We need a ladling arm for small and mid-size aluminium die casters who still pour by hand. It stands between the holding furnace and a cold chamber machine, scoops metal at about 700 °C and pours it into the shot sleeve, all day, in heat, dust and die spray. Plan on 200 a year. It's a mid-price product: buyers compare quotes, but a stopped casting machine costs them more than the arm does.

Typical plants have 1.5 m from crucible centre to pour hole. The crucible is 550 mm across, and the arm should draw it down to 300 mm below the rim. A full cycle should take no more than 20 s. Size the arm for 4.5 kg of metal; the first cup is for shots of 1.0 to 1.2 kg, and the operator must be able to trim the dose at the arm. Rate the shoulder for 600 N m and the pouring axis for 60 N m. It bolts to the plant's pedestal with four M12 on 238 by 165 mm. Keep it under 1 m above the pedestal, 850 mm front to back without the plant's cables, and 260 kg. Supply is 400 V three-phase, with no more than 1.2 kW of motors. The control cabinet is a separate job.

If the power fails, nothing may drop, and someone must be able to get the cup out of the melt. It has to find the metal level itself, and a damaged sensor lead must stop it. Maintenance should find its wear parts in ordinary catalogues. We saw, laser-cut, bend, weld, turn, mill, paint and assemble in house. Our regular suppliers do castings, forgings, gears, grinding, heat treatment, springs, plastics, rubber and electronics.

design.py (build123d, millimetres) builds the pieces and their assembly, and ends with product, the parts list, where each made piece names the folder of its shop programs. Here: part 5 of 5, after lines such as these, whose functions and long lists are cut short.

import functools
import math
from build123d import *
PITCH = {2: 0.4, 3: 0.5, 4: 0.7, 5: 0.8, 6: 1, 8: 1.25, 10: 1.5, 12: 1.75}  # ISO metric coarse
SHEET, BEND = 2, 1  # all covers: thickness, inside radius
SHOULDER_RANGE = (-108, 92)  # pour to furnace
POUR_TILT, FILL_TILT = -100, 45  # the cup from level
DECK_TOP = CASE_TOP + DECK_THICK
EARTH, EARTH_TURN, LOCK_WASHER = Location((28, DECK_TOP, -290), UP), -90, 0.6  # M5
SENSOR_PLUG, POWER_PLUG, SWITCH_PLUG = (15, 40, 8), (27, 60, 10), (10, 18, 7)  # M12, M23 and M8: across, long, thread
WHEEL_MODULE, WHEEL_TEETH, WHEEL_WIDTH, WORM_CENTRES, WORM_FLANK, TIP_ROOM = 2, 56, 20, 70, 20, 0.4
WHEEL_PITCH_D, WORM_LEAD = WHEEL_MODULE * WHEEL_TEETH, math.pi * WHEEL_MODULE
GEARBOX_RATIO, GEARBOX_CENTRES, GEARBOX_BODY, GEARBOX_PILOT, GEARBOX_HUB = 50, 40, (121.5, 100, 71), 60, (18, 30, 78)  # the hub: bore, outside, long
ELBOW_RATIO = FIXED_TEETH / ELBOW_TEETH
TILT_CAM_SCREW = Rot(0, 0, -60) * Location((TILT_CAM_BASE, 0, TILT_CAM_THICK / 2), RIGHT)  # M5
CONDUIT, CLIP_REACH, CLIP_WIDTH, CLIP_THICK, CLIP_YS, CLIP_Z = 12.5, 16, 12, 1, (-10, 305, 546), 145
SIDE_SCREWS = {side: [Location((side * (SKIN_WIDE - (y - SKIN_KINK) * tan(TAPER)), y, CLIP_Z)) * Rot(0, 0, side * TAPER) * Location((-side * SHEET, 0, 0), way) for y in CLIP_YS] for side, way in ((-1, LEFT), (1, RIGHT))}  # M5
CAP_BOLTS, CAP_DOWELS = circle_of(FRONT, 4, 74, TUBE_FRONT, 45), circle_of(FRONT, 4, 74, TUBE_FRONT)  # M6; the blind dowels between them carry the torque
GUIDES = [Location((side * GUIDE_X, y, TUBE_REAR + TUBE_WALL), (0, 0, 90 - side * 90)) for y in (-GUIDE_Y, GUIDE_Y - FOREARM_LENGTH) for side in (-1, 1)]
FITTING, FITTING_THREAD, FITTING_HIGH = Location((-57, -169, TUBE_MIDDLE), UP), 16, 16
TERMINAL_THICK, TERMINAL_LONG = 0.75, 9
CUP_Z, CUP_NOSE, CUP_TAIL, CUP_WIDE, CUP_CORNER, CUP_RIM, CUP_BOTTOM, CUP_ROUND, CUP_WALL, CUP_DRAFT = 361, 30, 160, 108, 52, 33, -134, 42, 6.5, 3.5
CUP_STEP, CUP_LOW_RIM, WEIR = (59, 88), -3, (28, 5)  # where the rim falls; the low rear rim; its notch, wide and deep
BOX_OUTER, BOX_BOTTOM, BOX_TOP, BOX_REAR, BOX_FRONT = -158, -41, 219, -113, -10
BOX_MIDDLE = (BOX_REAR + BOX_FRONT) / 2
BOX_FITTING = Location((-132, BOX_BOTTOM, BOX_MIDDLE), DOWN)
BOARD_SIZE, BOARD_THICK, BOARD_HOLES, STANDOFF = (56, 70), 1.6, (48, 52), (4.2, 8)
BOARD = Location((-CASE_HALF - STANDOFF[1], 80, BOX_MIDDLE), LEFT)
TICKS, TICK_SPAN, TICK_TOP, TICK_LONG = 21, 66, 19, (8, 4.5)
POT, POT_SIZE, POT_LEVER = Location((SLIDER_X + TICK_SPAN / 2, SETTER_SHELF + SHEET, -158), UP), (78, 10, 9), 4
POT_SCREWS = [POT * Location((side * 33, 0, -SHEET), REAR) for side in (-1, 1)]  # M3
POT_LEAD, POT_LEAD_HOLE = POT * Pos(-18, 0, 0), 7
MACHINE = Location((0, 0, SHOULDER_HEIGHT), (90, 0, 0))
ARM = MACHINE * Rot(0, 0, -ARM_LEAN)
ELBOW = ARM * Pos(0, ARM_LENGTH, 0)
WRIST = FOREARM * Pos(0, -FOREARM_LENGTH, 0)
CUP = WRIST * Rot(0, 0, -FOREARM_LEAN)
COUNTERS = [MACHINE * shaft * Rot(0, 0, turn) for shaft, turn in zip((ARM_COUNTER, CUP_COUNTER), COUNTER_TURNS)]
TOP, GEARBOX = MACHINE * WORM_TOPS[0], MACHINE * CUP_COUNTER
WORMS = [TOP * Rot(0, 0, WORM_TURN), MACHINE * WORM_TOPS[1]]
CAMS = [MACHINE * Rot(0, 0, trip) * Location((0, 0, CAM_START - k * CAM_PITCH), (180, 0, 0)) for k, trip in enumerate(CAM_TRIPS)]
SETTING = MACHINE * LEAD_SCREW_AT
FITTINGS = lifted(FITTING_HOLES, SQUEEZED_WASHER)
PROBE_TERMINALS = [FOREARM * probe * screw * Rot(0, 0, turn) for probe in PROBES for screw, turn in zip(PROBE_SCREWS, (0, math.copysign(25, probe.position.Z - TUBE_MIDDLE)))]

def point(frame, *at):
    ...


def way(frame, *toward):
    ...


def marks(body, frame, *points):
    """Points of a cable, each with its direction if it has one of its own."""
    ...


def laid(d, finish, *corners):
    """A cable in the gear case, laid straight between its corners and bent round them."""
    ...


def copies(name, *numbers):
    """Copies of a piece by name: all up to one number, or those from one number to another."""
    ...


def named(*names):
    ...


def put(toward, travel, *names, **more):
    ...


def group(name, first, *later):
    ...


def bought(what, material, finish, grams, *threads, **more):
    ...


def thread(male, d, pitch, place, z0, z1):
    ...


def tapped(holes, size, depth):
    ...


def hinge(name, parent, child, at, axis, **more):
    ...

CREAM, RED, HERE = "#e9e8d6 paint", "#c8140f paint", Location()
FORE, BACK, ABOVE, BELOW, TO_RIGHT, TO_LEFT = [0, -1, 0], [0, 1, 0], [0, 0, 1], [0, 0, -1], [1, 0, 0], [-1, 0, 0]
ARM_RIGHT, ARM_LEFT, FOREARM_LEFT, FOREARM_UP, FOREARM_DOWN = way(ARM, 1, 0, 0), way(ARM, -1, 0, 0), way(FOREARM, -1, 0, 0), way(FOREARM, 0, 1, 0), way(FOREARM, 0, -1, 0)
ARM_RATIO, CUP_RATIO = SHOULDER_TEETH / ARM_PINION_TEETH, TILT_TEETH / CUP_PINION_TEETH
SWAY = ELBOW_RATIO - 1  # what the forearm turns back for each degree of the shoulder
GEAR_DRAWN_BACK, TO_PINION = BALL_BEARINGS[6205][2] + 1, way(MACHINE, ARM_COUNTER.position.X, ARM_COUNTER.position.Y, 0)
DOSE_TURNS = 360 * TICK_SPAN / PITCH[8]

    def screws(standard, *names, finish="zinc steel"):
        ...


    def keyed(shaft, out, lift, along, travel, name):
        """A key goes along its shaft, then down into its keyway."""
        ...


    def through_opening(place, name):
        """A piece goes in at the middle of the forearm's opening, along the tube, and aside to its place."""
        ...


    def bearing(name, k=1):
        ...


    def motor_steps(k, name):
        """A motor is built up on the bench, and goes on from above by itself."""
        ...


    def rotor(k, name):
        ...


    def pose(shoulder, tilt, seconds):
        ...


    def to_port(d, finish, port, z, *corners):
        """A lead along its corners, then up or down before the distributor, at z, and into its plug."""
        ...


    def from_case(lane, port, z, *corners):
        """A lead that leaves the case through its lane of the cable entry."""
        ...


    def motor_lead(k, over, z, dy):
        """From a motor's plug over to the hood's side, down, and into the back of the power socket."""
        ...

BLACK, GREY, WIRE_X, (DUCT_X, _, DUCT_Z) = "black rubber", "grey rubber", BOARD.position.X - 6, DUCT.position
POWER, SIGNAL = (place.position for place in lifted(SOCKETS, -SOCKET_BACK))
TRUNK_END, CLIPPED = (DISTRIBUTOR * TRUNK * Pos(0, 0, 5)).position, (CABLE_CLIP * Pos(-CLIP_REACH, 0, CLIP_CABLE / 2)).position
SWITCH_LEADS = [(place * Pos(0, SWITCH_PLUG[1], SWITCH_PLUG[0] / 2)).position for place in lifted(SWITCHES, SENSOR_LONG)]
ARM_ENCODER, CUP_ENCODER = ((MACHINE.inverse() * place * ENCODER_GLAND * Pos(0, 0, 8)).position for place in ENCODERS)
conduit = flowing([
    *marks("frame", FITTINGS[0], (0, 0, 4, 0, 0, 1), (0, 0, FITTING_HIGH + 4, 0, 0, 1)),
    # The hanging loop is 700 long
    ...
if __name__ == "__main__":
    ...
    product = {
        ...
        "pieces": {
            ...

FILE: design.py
            "Power plug": bought("motor cable plug M23, 8 pins, keyed, 630 V 30 A, IP67", "zinc", "nickel", 120, thread(False, 23, 1, HERE, -POWER_PLUG[2], 0)),
            "Eye bolt": bought("lifting eye M12 with a ring of 50 x 27, 340 kg, zinc-plated", "forged steel C15E", "zinc steel", 150, thread(True, 12, 1.75, HERE, -20.5, 0)),
            "Breather": bought("breather plug M16x1.5", "brass", "brass", 45, thread(True, 16, 1.5, HERE, -10, 0)),
            "Oil sight glass": bought("oil sight glass M20x1.5", "brass", "brass", 35, thread(True, 20, 1.5, HERE, -10, 0)),
            "Filler plug": bought("screw plug DIN910 M20x1.5, steel", "mild steel S235", "zinc steel", 68, thread(True, 20, 1.5, HERE, -14, 0)),
            "Drain plug": bought("screw plug DIN910 M14x1.5, steel, with magnet", "mild steel S235", "zinc steel", 28, thread(True, 14, 1.5, HERE, -12, 0)),
            "Dose gland": bought("brass cable gland M12 x 1.5, cable 3 to 6.5 mm, IP68", "brass", "nickel", 16, thread(True, 12, 1.5, HERE, -6, 0)),
            "Conduit fitting": bought("flexible conduit fitting M16x1.5", "zinc", "zinc steel", 30, thread(True, FITTING_THREAD, 1.5, HERE, -10, 0)),
            "Fitting nut": bought("hex lock nut M16x1.5, 19 across flats, 2.8 high", "brass", "nickel", 2.6, thread(False, FITTING_THREAD, 1.5, HERE, 0, 2.8)),
            "Arm clip": bought("half saddle clip for 12.5 conduit, zinc-plated", "steel DC01", "zinc steel", 4),
            "Forearm clip": bought("half saddle clip for 12.5 conduit, yellow zinc", "steel DC01", "#b39a66 paint", 4),
            "Cable clip": bought("half saddle clip for 4 mm cable, zinc-plated", "steel DC01", "zinc steel", 3),
            "Probe terminal": bought("crimp ring terminal M3, 0.5-1.5 mm2", "copper", "tin", 0.6),
            "Earth terminal": bought("crimp ring terminal M5, 1.5-2.5 mm2", "copper", "tin", 1.1),
            "Earth washer": bought("toothed lock washer DIN 6797 A M5, zinc-plated", "spring steel", "zinc steel", 0.2),
            "Box grommet": bought("rubber grommet for a 16 mm hole, 16 x 12, 2 mm panel", "rubber", "black rubber", 1.2, flexible=True),
            "Duct liner": bought("silicone tube 6 x 9, cut to 88", "silicone", "grey rubber", 3.6),
            "Cable bush": bought("rubber cable grommet, one flange, hole 7, cable to 4.5", "rubber EPDM", "black rubber", 0.1),
            "Dose pot body": bought("slide potentiometer, 70 mm stroke, 10k linear, sealed", "zinc", "black plastic", 20, *tapped([POT.inverse() * screw * Pos(0, 0, -SHEET) for screw in POT_SCREWS], 3, 5)),
            "Dose pot wiper": bought("slide potentiometer, 70 mm stroke, 10k linear, sealed", "acetal (POM)", "black plastic", 0.5),
            **screws("ISO4762 M12x30", "Weight screw", finish="blackened steel"),
            **screws("ISO4762 M10x35", "Foot screw", finish="blackened steel"),
            **screws("ISO4762 M10x30", "Hub screw", finish="blackened steel"),
            **screws("ISO4026 M10x10", "Case plug", finish="blackened steel"),  # set in thread sealant
            **screws("ISO4762 M8x35", "Plate screw", finish="blackened steel"),
            **screws("ISO4762 M8x25", "Deck screw", finish="blackened steel"),
            **screws("ISO4762 M8x20", "Flange screw", finish="blackened steel"),
            **screws("ISO4762 M8x16", "Torque screw", finish="blackened steel"),
            **screws("ISO4762 M6x100", "Snout screw", finish="blackened steel"),
            **screws("ISO4762 M6x16", "Cartridge screw", "Motor screw", finish="blackened steel"),
            **screws("ISO4762 M6x12", "Gearbox screw", finish="blackened steel"),
            **screws("ISO4762 M6x10", "Holder screw", finish=RED),
            **screws("ISO4762 M5x12", "Shelf screw", "Seam screw"),
            **screws("ISO4762 M5x10", "Earth screw", "Panel screw", "Cover screw"),
            **screws("ISO4762 M4x20", "Block screw", "Distributor screw"),
            **screws("ISO4762 M3x35", "Ring screw"),
            **screws("ISO4762 M3x6", "Encoder screw", "Socket screw"),
            **screws("ISO7380 M6x12", "Guard screw"),
            **screws("ISO7380 M5x12", "Arm screw", "Guide screw"),
            **screws("ISO7380 M5x10", "Hood screw", "Box screw", "Setter screw", "Switch cover screw"),
            **screws("ISO7380 M4x8", "Wrist cap screw"),
            **screws("ISO7380 M4x6", "Bracket screw", "Cable clip screw"),
            **screws("ISO7380 M4x5", "Clip screw"),
            **screws("ISO7045 M4x6", "Box cover screw"),
            **screws("CLINCH M4", "Box nut"),
            **screws("STANDOFF M3x8", "Board standoff"),
            **screws("ISO7045 M3x8", "Terminal screw"),
            **screws("ISO7045 M3x6", "Inspection screw", "Pot screw", "Board screw"),
            **screws("ISO7045 M3x5", "Pointer screw"),
            **screws("ISO7045 M2x3", "Label screw"),
            **screws("ISO4017 M8x25", "Cup screw", finish="blackened steel"),
            **screws("ISO4017 M6x14", "Elbow bolt", finish="blackened steel"),
            **screws("ISO4017 M6x12", "Wrist bolt", finish="blackened steel"),
            **screws("ISO4026 M6x16", "Probe clamp screw"),
            **screws("ISO4026 M6x8", "Limit cam screw", "Coupling screw"),
            **screws("ISO4026 M5x10", "Cam screw"),
            **screws("ISO4026 M4x16", "Knob screw"),
            **screws("ISO4032 M6", "Probe clamp nut"),
            **screws("ISO4035 M8x1", "Switch nut"),
            **screws("ISO7089 M5", "Cover washer", "Front cover washer"),
            **screws("ISO2338 6x16", "Torque dowel", finish="steel"),
            **screws("ISO2338 8x24", "Dowel", "Motor dowel", finish="steel"),
            **screws("DIN137 M8", "Wave washer"),
            **screws("DIN6799 6", "E clip"),
        },
        "bodies": {
            "frame": named("Gear case", "Foot"),
            "arm": named(
                "Shoulder shaft", "Shoulder gear", "Gear key", "Gear circlip", "Front bearing cone", "Rear bearing cone", "Rear Nilos ring", "Bearing nut", copies("Limit cam", 3), copies("Limit cam screw", 3), "Tilt bearing outer-2", "Nose circlip",
                "Arm body", "Dowel-15", copies("Hub screw", 6), "Counterweight", copies("Weight screw", 4), "Back guard", copies("Guard screw", 4), "Left cover", "Right cover", copies("Cover washer", 7),
                copies("Seam screw", 4), copies("Arm screw", 6), copies("Arm clip", 3), "Elbow chain", "Tilt chain", copies("Elbow bearing cup", 2), copies("Elbow circlip", 2), "Grease nipple",
            ),
            "forearm": named(
                "Elbow shaft", copies("Elbow bearing cone", 2), copies("Elbow Nilos ring", 2), "Elbow sprocket", "Elbow washer", "Elbow nut", copies("Elbow bolt", 4), copies("Elbow dowel", len(CAP_DOWELS)),
                "Dust ring", copies("Ring screw", 3), "Elbow hub", "Forearm tube", "Wrist hub", "Forearm chain", copies("Chain guide", 4), copies("Guide screw", 8),
                "Inspection plate", copies("Inspection screw", 4), copies("Forearm clip", 2), copies("Clip screw", 2), "Conduit bracket", copies("Bracket screw", 2), "Fitting washer-2", "Conduit fitting-2", "Fitting nut-2",
                "Probe pad", "Probe block", copies("Block sleeve", 2), copies("Block screw", 2), copies("Probe clamp", 2), copies("Probe rod", 2), copies("Probe tip", 2), copies("Probe clamp screw", 2), copies("Probe clamp nut", 2), copies("Probe terminal", 4),
                copies("Terminal screw", 4), "Wrist flange", copies("Wrist bolt", 4), "Front bush", "Wrist cap", copies("Wrist cap screw", 4), "Rear bush",
            ),
            "cup": named("Cup shaft", "Holder key", "Cup holder", "Holder screw", "Holder pin", "Cup", copies("Tab washer", 2), copies("Cup screw", 2)),
            "sleeve": named("Elbow sleeve", copies("Sleeve bush", 2)),
            "tilt shaft": named("Tilt shaft", "Tilt gear", "Tilt gear key", "Tilt cam", "Cam screw", copies("Tilt bearing inner", 2), "Tilt sprocket", "Tilt sprocket key", "Tilt circlip"),
            "arm countershaft": named("Arm pinion", "Worm wheel", "Wheel key", copies("Pinion bearing inner", 2)),
            "cup countershaft": named("Cup pinion", "Gearbox output", "Gearbox key", "Gearbox shim", "Gearbox bearing inner", "Pinion bearing inner-3"),
            "arm worm": named("Worm", "Worm key", "Worm bearing inner", "Worm nut", rotor(1, "Arm")),
            "cup worm": named("Gearbox input", "Gearbox hub", "Coupling screw-3", rotor(2, "Cup")),
            "knob": named("Dose screw", "Dose knob", "Knob screw", copies("E clip", 2)),
            "slider": named("Dose slider", "Pointer", copies("Pointer screw", 2), "Dose pot wiper"),
        },
        "joins": [
            *[[*named(a, b), "weld"] for a, b in (("Hood front", "Hood shell"), ("Hood back", "Hood shell"), ("Elbow hub", "Forearm tube"), ("Wrist hub", "Forearm tube"))],
            *[[name, "Hood shell-1", "weld"] for name in copies("Hood seat", 4)],
            *[[name, holder, "press"] for names, holder in (
                (named(copies("Dowel", 6), "Stop pin"), "Gear case-1"), (copies("Dowel", 7, 14), "Snout-1"), (copies("Motor dowel", 4), "Motor deck-1"), (copies("Elbow dowel", len(CAP_DOWELS)), "Elbow hub-1"), (copies("Board standoff", 4) + copies("Box nut", 2), "Box base-1"),
                (copies("Pinion bearing inner", 2), "Arm pinion-1"), (named("Pinion bearing inner-3", "Gearbox bearing inner"), "Cup pinion-1"), (copies("Elbow bearing cone", 2), "Elbow shaft-1"), (copies("Tilt bearing inner", 2), "Tilt shaft-1"),
            ) for name in names],
            *[[*named(a, b), "press"] for a, b in (
                ("Dowel-15", "Shoulder shaft"), ("Front seal", "Fixed sprocket"), ("Middle seal", "Gear case"),
                ("Torque dowel-1", "Gearbox case"), ("Torque dowel-2", "Gearbox case"), ("Torque dowel-3", "Gear case"), ("Holder pin", "Cup holder"),
                ("Worm bearing inner", "Worm"), ("Needle bearing cup", "Worm cartridge"),
                ("Sleeve bush-1", "Elbow sleeve"), ("Sleeve bush-2", "Elbow sleeve"), ("Front bush", "Wrist flange"), ("Rear bush", "Wrist cap"), ("Cable bush", "Setter bracket"), ("Cable entry", "Motor deck"),
                ("Front bearing cup", "Snout"), ("Rear bearing cup", "Gear case"), ("Front bearing cone", "Shoulder shaft"), ("Rear bearing cone", "Shoulder shaft"),
            )],
            ["Duct liner-1", "Gear case-1", "glue"],
            *[[f"Encoder hub-{k}", f"{name} motor rotor-1", "clamp"] for k, name in ((1, "Arm"), (2, "Cup"))],
        ],

        "joints": [
            hinge("shoulder", "frame", "arm", MACHINE, BACK, range=list(SHOULDER_RANGE)),
            hinge("elbow", "arm", "forearm", ELBOW, BACK, range=[-ELBOW_RATIO * end for end in SHOULDER_RANGE[::-1]]),
            hinge("cup tilt", "forearm", "cup", WRIST, BACK, range=[POUR_TILT + SWAY * SHOULDER_RANGE[0], FILL_TILT + SWAY * SHOULDER_RANGE[1]]),
            hinge("sleeve", "forearm", "sleeve", ELBOW, BACK),
            hinge("tilt shaft", "frame", "tilt shaft", MACHINE, BACK),
            hinge("arm countershaft", "frame", "arm countershaft", COUNTERS[0], BACK),
            hinge("cup countershaft", "frame", "cup countershaft", COUNTERS[1], BACK),
            hinge("arm worm", "frame", "arm worm", WORMS[0], ABOVE),
            hinge("cup worm", "frame", "cup worm", WORMS[1], ABOVE),
            hinge("dose knob", "frame", "knob", SETTING, TO_LEFT, range=[0, DOSE_TURNS], holds_by=["Wave washer-1", "Dose knob-1"]),
            {"name": "dose", "type": "slide", "on": "frame", "moves": "slider", "at": point(SETTING, 0, 0, 0), "axis": TO_RIGHT, "range": [0, TICK_SPAN]},
        ],
        "stops": [{"joint": "dose", "at": at, "between": ["Dose slider-1", f"E clip-{k}"]} for k, at in ((1, 0), (2, TICK_SPAN))],
        "couples": [
            # The large sprocket stands still, so the elbow turns against the shoulder.
            {"follows": "elbow", "drive": "shoulder", "ratio": -ELBOW_RATIO, "between": ["Elbow sprocket-1", "Fixed sprocket-1"], "belt": "Elbow chain-1"},
            {"follows": "arm countershaft", "drive": "shoulder", "ratio": -ARM_RATIO, "between": ["Arm pinion-1", "Shoulder gear-1"]},
            {"follows": "arm worm", "drive": "arm countershaft", "ratio": WHEEL_TEETH, "between": ["Worm-1", "Worm wheel-1"]},
            {"follows": "sleeve", "drive": "cup tilt", "ratio": 1, "between": ["Elbow sleeve-1", "Cup shaft-1"], "belt": "Forearm chain-1"},
            {"follows": "tilt shaft", "drive": "sleeve", "ratio": 1, "between": ["Tilt sprocket-1", "Elbow sleeve-1"], "belt": "Tilt chain-1"},
            {"follows": "cup countershaft", "drive": "tilt shaft", "ratio": -CUP_RATIO, "between": ["Cup pinion-1", "Tilt gear-1"]},
            {"follows": "cup worm", "drive": "cup countershaft", "ratio": -GEARBOX_RATIO, "between": ["Gearbox input-1", "Gearbox output-1"], "unit": True},
            {"follows": "dose", "drive": "dose knob", "ratio": PITCH[8] / 360, "between": ["Dose slider-1", "Dose screw-1"]},
        ],
        # 5.1 N m x 264 through a worm of 45 to 50 %; while the cup dips, the inverter holds the shoulder to 300 N m.
        #   The slip hub gives at 6 N m, or 790 N m at the shoulder: above the motor's rated torque, but below its peak and the brake's 8 N m,
        #   so it may slip when the brake falls in. The worm then holds the arm, and the home cam shows the lost count.
        # 2.6 N m x 150 through a worm of 60 %; the gearbox's clutch slips at 120 N m at the cup, whether the motor or a knock turns it.
        "drives": [
            {"joint": "shoulder", "by": ["Arm motor stator-1", "Arm motor rotor-1"], "rated": 600, "peak": 790, "speed": 30, "brake": True},
            {"joint": "cup tilt", "by": ["Cup motor stator-1", "Cup motor rotor-1"], "rated": 60, "peak": 120, "speed": 48, "brake": True, "with": "shoulder"},
        ],
        "tools": [{"on": "Cup-1", "at": point(CUP, (CUP_NOSE + CUP_TAIL) / 2, (CUP_LOW_RIM + CUP_BOTTOM) / 2, CUP_Z), "payload_kg": 4.5}],
        # The cabinet (main switch, a breaker for each inverter, fused 24 V supply, PLC, safety relay) stands apart;
        #   the cables end at the two sockets, whose inserts differ, so that their plugs can't be swapped.
        #   The terminal panel is wired on the bench, with its sockets' backs potted; motors and sensors plug in.
        # Lower socket, power: 400 V 3~ from inverter 1 (0.75 kW, 1.9 A, 2.9 A peak) to the arm motor and from inverter 2
        #   (0.4 kW, 1.1 A, 1.7 A peak) to the cup motor. Each motor's cable and M23 plug carry 4 x 1.5 mm2 for phases and earth,
        #   a screened pair for 24 V from its brake relay (1 A and 0.8 A) and one for its thermistors, which lie in series and
        #   trip both inverters. The earth goes to the deck's screw, 1.5 mm2. That makes 6 + 4 + 2 + 2 contacts.
        # Upper socket, signals, 24 V 1 A from the cabinet's supply, whose 0 V is earthed. The distributor shares it out to eight
        #   plugs and returns 11 signals: both encoders (A, B) to the PLC's counters; pour limit, home, furnace limit and cup
        #   home to its inputs; the dose potentiometer to an analogue input; the probe board's two outputs to its inputs.
        # The board reaches the probes through the flexible conduit, with two wires to each. The rear probe is live and the front
        #   one is the common electrode, at 0 V, so the melt closes the circuit between them. Two channels sense this, each by itself.
        #   Each gives 24 V while the probes are dry, and the arm goes down only while both do: melt, a broken wire, a lead that
        #   touches the frame and a lost supply all stop it, as they do at the limit switches. Both outputs must fall at each dip
        #   and rise after it, or the PLC starts no further cycle. It also stops the arm 10 mm past the level that it last found;
        #   after a start or a top-up it has none, and that dip runs at creep speed while the operator holds a button.
        # The two-channel stop button on the cabinet cuts both inverters' torque and lets both brakes fall in.
        "cables": [
            {"d": CONDUIT, "finish": "zinc steel", "through": conduit},
            *[{"d": 2.5, "finish": "black rubber", "through": marks("forearm", FITTINGS[1], (x, y, -10, 0, 0, -1)) + marks("forearm", place, (5 + TERMINAL_LONG, 0, 2, -1, 0, 0))} for place, (x, y) in zip(PROBE_TERMINALS, ((0, 3.5), (-2, 1.3), (0, -3.5), (-2, -1.3)))],
            laid(6, GREY, (BOX_FITTING.position.X, BOX_BOTTOM + 10, BOX_MIDDLE), (BOX_FITTING.position.X, -5, BOX_MIDDLE), (WIRE_X, 25, BOX_MIDDLE), (WIRE_X, BOARD.position.Y - BOARD_SIZE[1] / 2, BOX_MIDDLE)),  # probes to board
            to_port(5, GREY, 4, -200, (WIRE_X, BOARD.position.Y + BOARD_SIZE[1] / 2, BOX_MIDDLE), (WIRE_X, 128, BOX_MIDDLE), (WIRE_X, 160, DUCT_Z), (WIRE_X, 189, DUCT_Z), (DUCT_X, 202, DUCT_Z), (DUCT_X, 325, DUCT_Z), (72, 325, -200)),  # board
            *[from_case(lane, port, z, end, (end.X, 200, end.Z)) for end, (lane, port, z) in zip(SWITCH_LEADS, ((4, 3, -220), (3, 2, -220), (2, 0, -228), (1, 1, -228)))],  # limit switches
            from_case(0, 5, -212, POT_LEAD.position, (POT_LEAD.position.X, 192, POT_LEAD.position.Z), (-145, 192, -196), (-78, 192, -196), (-62, CLIPPED.Y, CLIPPED.Z), (45, CLIPPED.Y, CLIPPED.Z), (80, 215, -215)),  # dose potentiometer
            to_port(5, GREY, 7, -220, ARM_ENCODER, (ARM_ENCODER.X, ARM_ENCODER.Y, -150), (96, ARM_ENCODER.Y, -220)),
            to_port(5, GREY, 6, -218, CUP_ENCODER, (72, CUP_ENCODER.Y, -218)),
            laid(8, GREY, SIGNAL, (SIGNAL.X, SIGNAL.Y, -250), (TRUNK_END.X, TRUNK_END.Y, -250), TRUNK_END),  # the distributor's trunk
            motor_lead(0, 596, -175, 6),
            motor_lead(1, 560, -188, -6),
            laid(3, "#9bb52a rubber", (EARTH.position.X, DECK_TOP + 2, EARTH.position.Z + 7 + TERMINAL_LONG), (EARTH.position.X, DECK_TOP + 2, -256), (50, 322, -250), (POWER.X - 8, 322, -250), (POWER.X - 8, 322, POWER.Z)),
        ],
        # Set screws, the thrust ring, and the screws in the dust ring and the probe block go in with thread locker.
        # The bearings' inner rings are warmed and slide on. The cup's spur pair and the elbow's bearings are greased.
        "order": [
            {"put": ["Gear case-1"]},
            put(BELOW, 25, copies("Case plug", 4)),
            put(BACK, 150, copies("Case plug", 5, 8)),
            put(BELOW, 20, "Foot"),
            put(BELOW, 50, copies("Foot screw", 4)),
            put(FORE, 100, "Stop pin"),
            put(BACK, 130, "Torque dowel-3"),
            group("cartridge", "Worm cartridge", put(BELOW, 20, "Needle bearing cup", "Needle bearing cage")),
            put(ABOVE, 260, "@cartridge"),
            put(ABOVE, 30, copies("Cartridge screw", 4)),
            put(FORE, 20, copies("Dowel", 2)),
            group(
                "shoulder",
                "Snout",
                put(FORE, 40, "Front bearing cup", "Front bearing cone"),
                put(FORE, 20, copies("Dowel", 11, 14)),
                put(BACK, 20, copies("Dowel", 7, 10)),
                put(BACK, 10, "Snout O-ring"),
                put(BACK, 20, "Front plate"),
                group("sprocket", "Fixed sprocket", put(BACK, 25, "Front seal"), put(BACK, 10, "Sprocket O-ring")),
                put(FORE, 25, "@sprocket"),
                put(FORE, 110, copies("Snout screw", 8)),
                put(FORE, 340, "Shoulder shaft"),
                put(FORE, 20, "Dowel-15"),
                put(BACK, 20, "Pinion shim"),
                put(ARM_RIGHT, 15, "Gear key"),
                put(BACK, 240, "Shoulder gear"),
                group(
                    "arm pinion",
                    "Arm pinion",
                    put(FORE, 20, bearing("Pinion", 2)),
                    put(way(COUNTERS[0], 1, 0, 0), 15, "Wheel key"),
                    put(BACK, 80, "Worm wheel"),
                    put(BACK, 20, bearing("Pinion", 1)),
                ),
                # With the gear drawn back on its key, the finished countershaft comes into mesh from the side and slides into the plate
                {"put": ["@arm pinion"], "path": [[GEAR_DRAWN_BACK * v for v in BACK], [40 * v for v in TO_PINION]], "aside": {"Shoulder gear-1": [GEAR_DRAWN_BACK * v for v in BACK]}},
                put(BACK, 190, "Gear circlip"),
            ),
            put(FORE, 260, "@shoulder"),
            put(FORE, 45, copies("Plate screw", 12)),
            put(BACK, 160, "Middle seal"),
            put(BACK, 150, "Rear bearing cup", "Rear bearing cone"),
            put(BACK, 130, "Rear Nilos ring"),
            put(BACK, 130, "Bearing nut"),
            group("worm", "Worm", put(ABOVE, 60, bearing("Worm")), put(ABOVE, 45, "Worm nut"), put(way(WORMS[0], 1, 0, 0), 10, "Worm key")),
            put(ABOVE, 260, "@worm", lead=round(WORM_LEAD, 4), at=point(TOP, 0, 0, 0)),
            put(ABOVE, 80, "Thrust ring"),
            *[step for k, cam_at in enumerate(CAMS, 1) for step in (group(f"cam {k}", f"Limit cam-{k}", put(way(cam_at, 1, 0, 0), 15, f"Limit cam screw-{k}")), put(BACK, 120, f"@cam {k}"))],
            group("switches", "Switch shelf", put(TO_RIGHT, 50, copies("Limit switch", 4)), put(TO_RIGHT, 15, copies("Switch nut", 4))),
            put(BACK, 130, "@switches"),
            put(BACK, 130, copies("Shelf screw", 2)),
            put(TO_RIGHT, 40, copies("Switch plug", 4)),
            put(BACK, 135, "Cable clip"),
            put(BACK, 135, "Cable clip screw"),
            group(
                "cup countershaft",
                "Cup pinion",
                put(way(COUNTERS[1], 1, 0, 0), 15, "Gearbox key"),
                group(
                    "gearbox",
                    ["Gearbox case", "Gearbox input", "Gearbox output"],
                    put(ABOVE, 30, "Gearbox hub"),
                    put(TO_RIGHT, 15, "Coupling screw-3"),
                    put(FORE, 20, copies("Torque dowel", 2)),
                    put(FORE, 10, "Torque arm"),
                    put(FORE, 20, copies("Gearbox screw", 4)),
                ),
                put(FORE, 100, "@gearbox"),
                put(FORE, 20, "Gearbox shim"),
                put(FORE, 20, bearing("Gearbox")),
            ),
            put(BACK, 150, "@cup countershaft"),
            put(BACK, 130, "Torque screw"),
            group("tilt", "Tilt shaft", put(BACK, 60, "Tilt cam"), put(way(MACHINE * TILT_CAM_SCREW, 0, 0, 1), 20, "Cam screw"), put(TO_RIGHT, 10, "Tilt gear key"), put(BACK, 50, "Tilt gear"), put(BACK, 20, bearing("Tilt", 1))),
            put(BACK, 480, "@tilt"),
            put(BACK, 20, bearing("Pinion", 3)),
            put(BACK, 20, copies("Dowel", 3, 4)),
            group("rear plate", "Rear plate", put(FORE, 20, "Pinion shim-2")),
            put(BACK, 30, "@rear plate"),
            put(BACK, 45, copies("Plate screw", 13, 24)),
            put(FORE, 60, bearing("Tilt", 2)),
            put(FORE, 50, "Nose circlip"),
            put(ABOVE, 20, copies("Dowel", 5, 6), "Breather"),
            group("deck", "Motor deck", put(ABOVE, 20, copies("Motor dowel", 4))),
            put(ABOVE, 40, "@deck"),
            put(ABOVE, 35, copies("Deck screw", 6)),
            put(ABOVE, 20, "Cable entry"),
            put(ABOVE, 90, "Duct liner"),
            put(ABOVE, 10, "Earth terminal"),
            put(ABOVE, 10, "Earth washer"),
            put(ABOVE, 20, "Earth screw"),
            group("panel", "Terminal panel", put(BACK, 30, "Power socket", "Signal socket"), put(BACK, 15, copies("Socket screw", 8)), put(FORE, 20, "Distributor"), put(FORE, 30, copies("Distributor screw", 2))),
            put(ABOVE, 20, "@panel"),
            put(ABOVE, 20, copies("Panel screw", 2)),
            put(ABOVE, 150, "Arm coupling", "Cup coupling"),
            *motor_steps(1, "Arm"),
            *motor_steps(2, "Cup"),
            put(ABOVE, 20, copies("Power plug", 2)),
            put(FORE, 15, copies("Sensor plug", 8)),
            put(TO_RIGHT, 10, copies("Oil washer", 2), "Drain washer", "Switch cover"),
            put(TO_RIGHT, 30, "Eye bolt-2", "Filler plug", "Oil sight glass", "Drain plug", copies("Switch cover screw", 4)),
            put(TO_LEFT, 30, "Eye bolt-1", "Dose gland"),
            group("box", "Box base", put(TO_RIGHT, 12, copies("Board standoff", 4)), put(FORE, 10, copies("Box nut", 2)), put(TO_RIGHT, 10, "Box grommet")),
            put(TO_LEFT, 20, "@box"),
            put(TO_LEFT, 20, copies("Box screw", 4)),
            put(TO_LEFT, 15, "Probe board"),
            put(TO_LEFT, 20, copies("Board screw", 4)),
            put(BELOW, 10, "Fitting washer-1"),
            put(BELOW, 20, "Conduit fitting-1"),
            put(ABOVE, 15, "Fitting nut-1"),
            group("box cover", "Box cover", put(FORE, 10, "Type plate"), put(FORE, 10, copies("Label screw", 2))),
            put(TO_LEFT, 60, "@box cover"),
            put(BACK, 12, copies("Box cover screw", 2)),
            group(
                "setter",
                "Setter bracket",
                put(BELOW, 10, "Cable bush"),
                put(FORE, 10, "Scale plate"),
                put(FORE, 10, copies("Label screw", 3, 6)),
                group("slider", "Dose slider", put(BELOW, 10, "Dose pot body", "Dose pot wiper")),
                put(BACK, 50, "@slider"),
                put(BELOW, 12, copies("Pot screw", 2)),
                put(TO_LEFT, 100, "Dose screw"),
                put(way(SETTING, -1, 0, 0), 20, copies("E clip", 2)),
                put(TO_LEFT, 20, "Wave washer"),
                put(TO_LEFT, 30, "Dose knob"),
                put(ABOVE, 25, "Knob screw"),
                put(ABOVE, 65, "Pointer"),
                put(BACK, 12, copies("Pointer screw", 2)),
            ),
            put(TO_LEFT, 30, "@setter"),
            put(TO_LEFT, 20, copies("Setter screw", 4)),
            group("hood", "Hood shell", put(FORE, 10, "Hood front"), put(BACK, 10, "Hood back"), put(BELOW, 30, copies("Hood seat", 4))),
            put(ABOVE, 400, "@hood"),
            put(BACK, 15, copies("Hood screw", 3)),
            put(TO_RIGHT, 15, copies("Hood screw", 4, 5)),
            put(FORE, 200, "Front cover"),
            put(TO_LEFT, 10, copies("Front cover washer", 2)),
            put(TO_LEFT, 12, copies("Cover screw", 2)),
            put(TO_RIGHT, 10, copies("Front cover washer", 3, 4)),
            put(TO_RIGHT, 12, copies("Cover screw", 3, 4)),
            group(
                "arm",
                "Arm body",
                put(BACK, 25, "Elbow circlip-1"),
                put(FORE, 25, "Elbow circlip-2"),
                put(way(ARM, 0, 1, 0), 15, "Grease nipple"),
                put(FORE, 100, "Counterweight"),
                put(BACK, 60, copies("Weight screw", 4)),
                group(
                    "forearm",
                    "Forearm tube",
                    put(FOREARM_UP, 30, "Elbow hub"),
                    put(FOREARM_DOWN, 30, "Wrist hub"),
                    *[through_opening(guide, f"Chain guide-{k}") for k, guide in enumerate(GUIDES, 1)],
                    put(BACK, 20, copies("Guide screw", 8)),
                    group("wrist flange", "Wrist flange", put(BACK, 30, "Front bush")),
                    put(FORE, 20, "@wrist flange"),
                    put(FORE, 20, copies("Wrist bolt", 4)),
                    put(BACK, 100, "Cup shaft"),
                    put(FORE, 20, copies("Elbow dowel", len(CAP_DOWELS))),
                    put(FORE, 200, "Elbow shaft"),
                    put(FORE, 25, copies("Elbow bolt", 4)),
                    group("sleeve", "Elbow sleeve", put(BACK, 20, "Sleeve bush-1"), put(FORE, 20, "Sleeve bush-2")),
                    put(BACK, 190, "@sleeve"),
                    {"put": ["Forearm chain-1"], "in_place": "threaded"},
                    group("wrist cap", "Wrist cap", put(FORE, 15, "Rear bush")),
                    put(BACK, 20, "@wrist cap"),
                    put(BACK, 15, copies("Wrist cap screw", 4)),
                    put(BACK, 165, "Dust ring"),
                    put(BACK, 45, copies("Ring screw", 3)),
                    put(BACK, 100, "Elbow Nilos ring-2"),
                    put(BACK, 100, "Elbow bearing cup-2", "Elbow bearing cone-2"),
                ),
                put(FORE, 110, "@forearm"),
                put(BACK, 60, "Elbow bearing cup-1", "Elbow bearing cone-1"),
                put(BACK, 45, "Elbow Nilos ring-1"),
                put(BACK, 45, "Elbow sprocket"),
                put(BACK, 20, "Elbow washer"),
                put(BACK, 20, "Elbow nut"),
                put(BACK, 10, "Back guard"),
                put(BACK, 20, copies("Guard screw", 4)),
            ),
            put(FORE, 130, "@arm"),
            put(FORE, 40, copies("Hub screw", 6)),
            keyed(MACHINE, (1, 0, 0), 4, FORE, 45, "Tilt sprocket key"),
            put(FORE, 45, "Tilt sprocket"),
            put(FORE, 10, "Tilt circlip"),
            {"put": ["Elbow chain-1", "Tilt chain-1"], "in_place": "threaded"},
            put(ARM_LEFT, 140, "Left cover"),
            put(ARM_RIGHT, 140, "Right cover"),
            put(FORE, 10, copies("Cover washer", 4)),
            put(FORE, 20, copies("Seam screw", 4)),
            put(way(ARM * SIDE_SCREWS[1][0], 0, 0, 1), 10, copies("Cover washer", 5, 7)),
            put(way(ARM * SIDE_SCREWS[1][0], 0, 0, 1), 20, copies("Arm screw", 3)),
            put(way(ARM * SIDE_SCREWS[-1][0], 0, 0, 1), 20, copies("Arm clip", 3)),
            put(way(ARM * SIDE_SCREWS[-1][0], 0, 0, 1), 20, copies("Arm screw", 4, 6)),
            put(FORE, 10, "Inspection plate"),
            put(FORE, 12, copies("Inspection screw", 4)),
            put(FOREARM_LEFT, 20, copies("Forearm clip", 2), "Conduit bracket", "Probe pad"),
            put(FOREARM_LEFT, 15, copies("Clip screw", 2), copies("Bracket screw", 2)),
            put(FOREARM_UP, 10, "Fitting washer-2"),
            put(FOREARM_UP, 15, "Conduit fitting-2"),
            put(FOREARM_DOWN, 15, "Fitting nut-2"),
            group(
                "probes",
                "Probe block",
                put(FOREARM_LEFT, 25, copies("Probe clamp", 2), copies("Block sleeve", 2)),
                put(FOREARM_UP, 210, copies("Probe rod", 2)),
                put(FOREARM_DOWN, 20, copies("Probe tip", 2)),
                put(FOREARM_LEFT, 20, copies("Probe clamp screw", 2), copies("Probe terminal", 4)),
                put(FOREARM_LEFT, 15, copies("Probe clamp nut", 2), copies("Terminal screw", 4)),
            ),
            put(FOREARM_LEFT, 25, "@probes"),
            put(FOREARM_LEFT, 35, copies("Block screw", 2)),
            put(ABOVE, 10, "Holder key"),
            group("cup", "Cup holder", put(FORE, 20, "Cup"), put(BACK, 10, copies("Tab washer", 2)), put(BACK, 35, copies("Cup screw", 2))),
            put(FORE, 45, "@cup"),
            put(ABOVE, 35, "Holder pin"),
            put(ABOVE, 15, "Holder screw"),
        ],
        "show": [pose(88, 40, 1.6), pose(55, 25, 0.7), pose(30, 0, 0.5), pose(-105, 0, 1.8), pose(-105, -95, 1.1), pose(0, 0, 1.3)],
        "carries": [{"on": ["Cup-1"], "newtons": 45}],
        "spec": {
            "grams": 230000,
            "volts": 400,
            "watts": 1200,
            "loads": [{"joint": "shoulder", "newton_metres": 600}, {"joint": "cup tilt", "newton_metres": 60}],
        },
        "stands": False,
        "mounted": ["Foot-1"],  # on the plant's pedestal, which is left out: the tail and the cup swing below the foot
    }
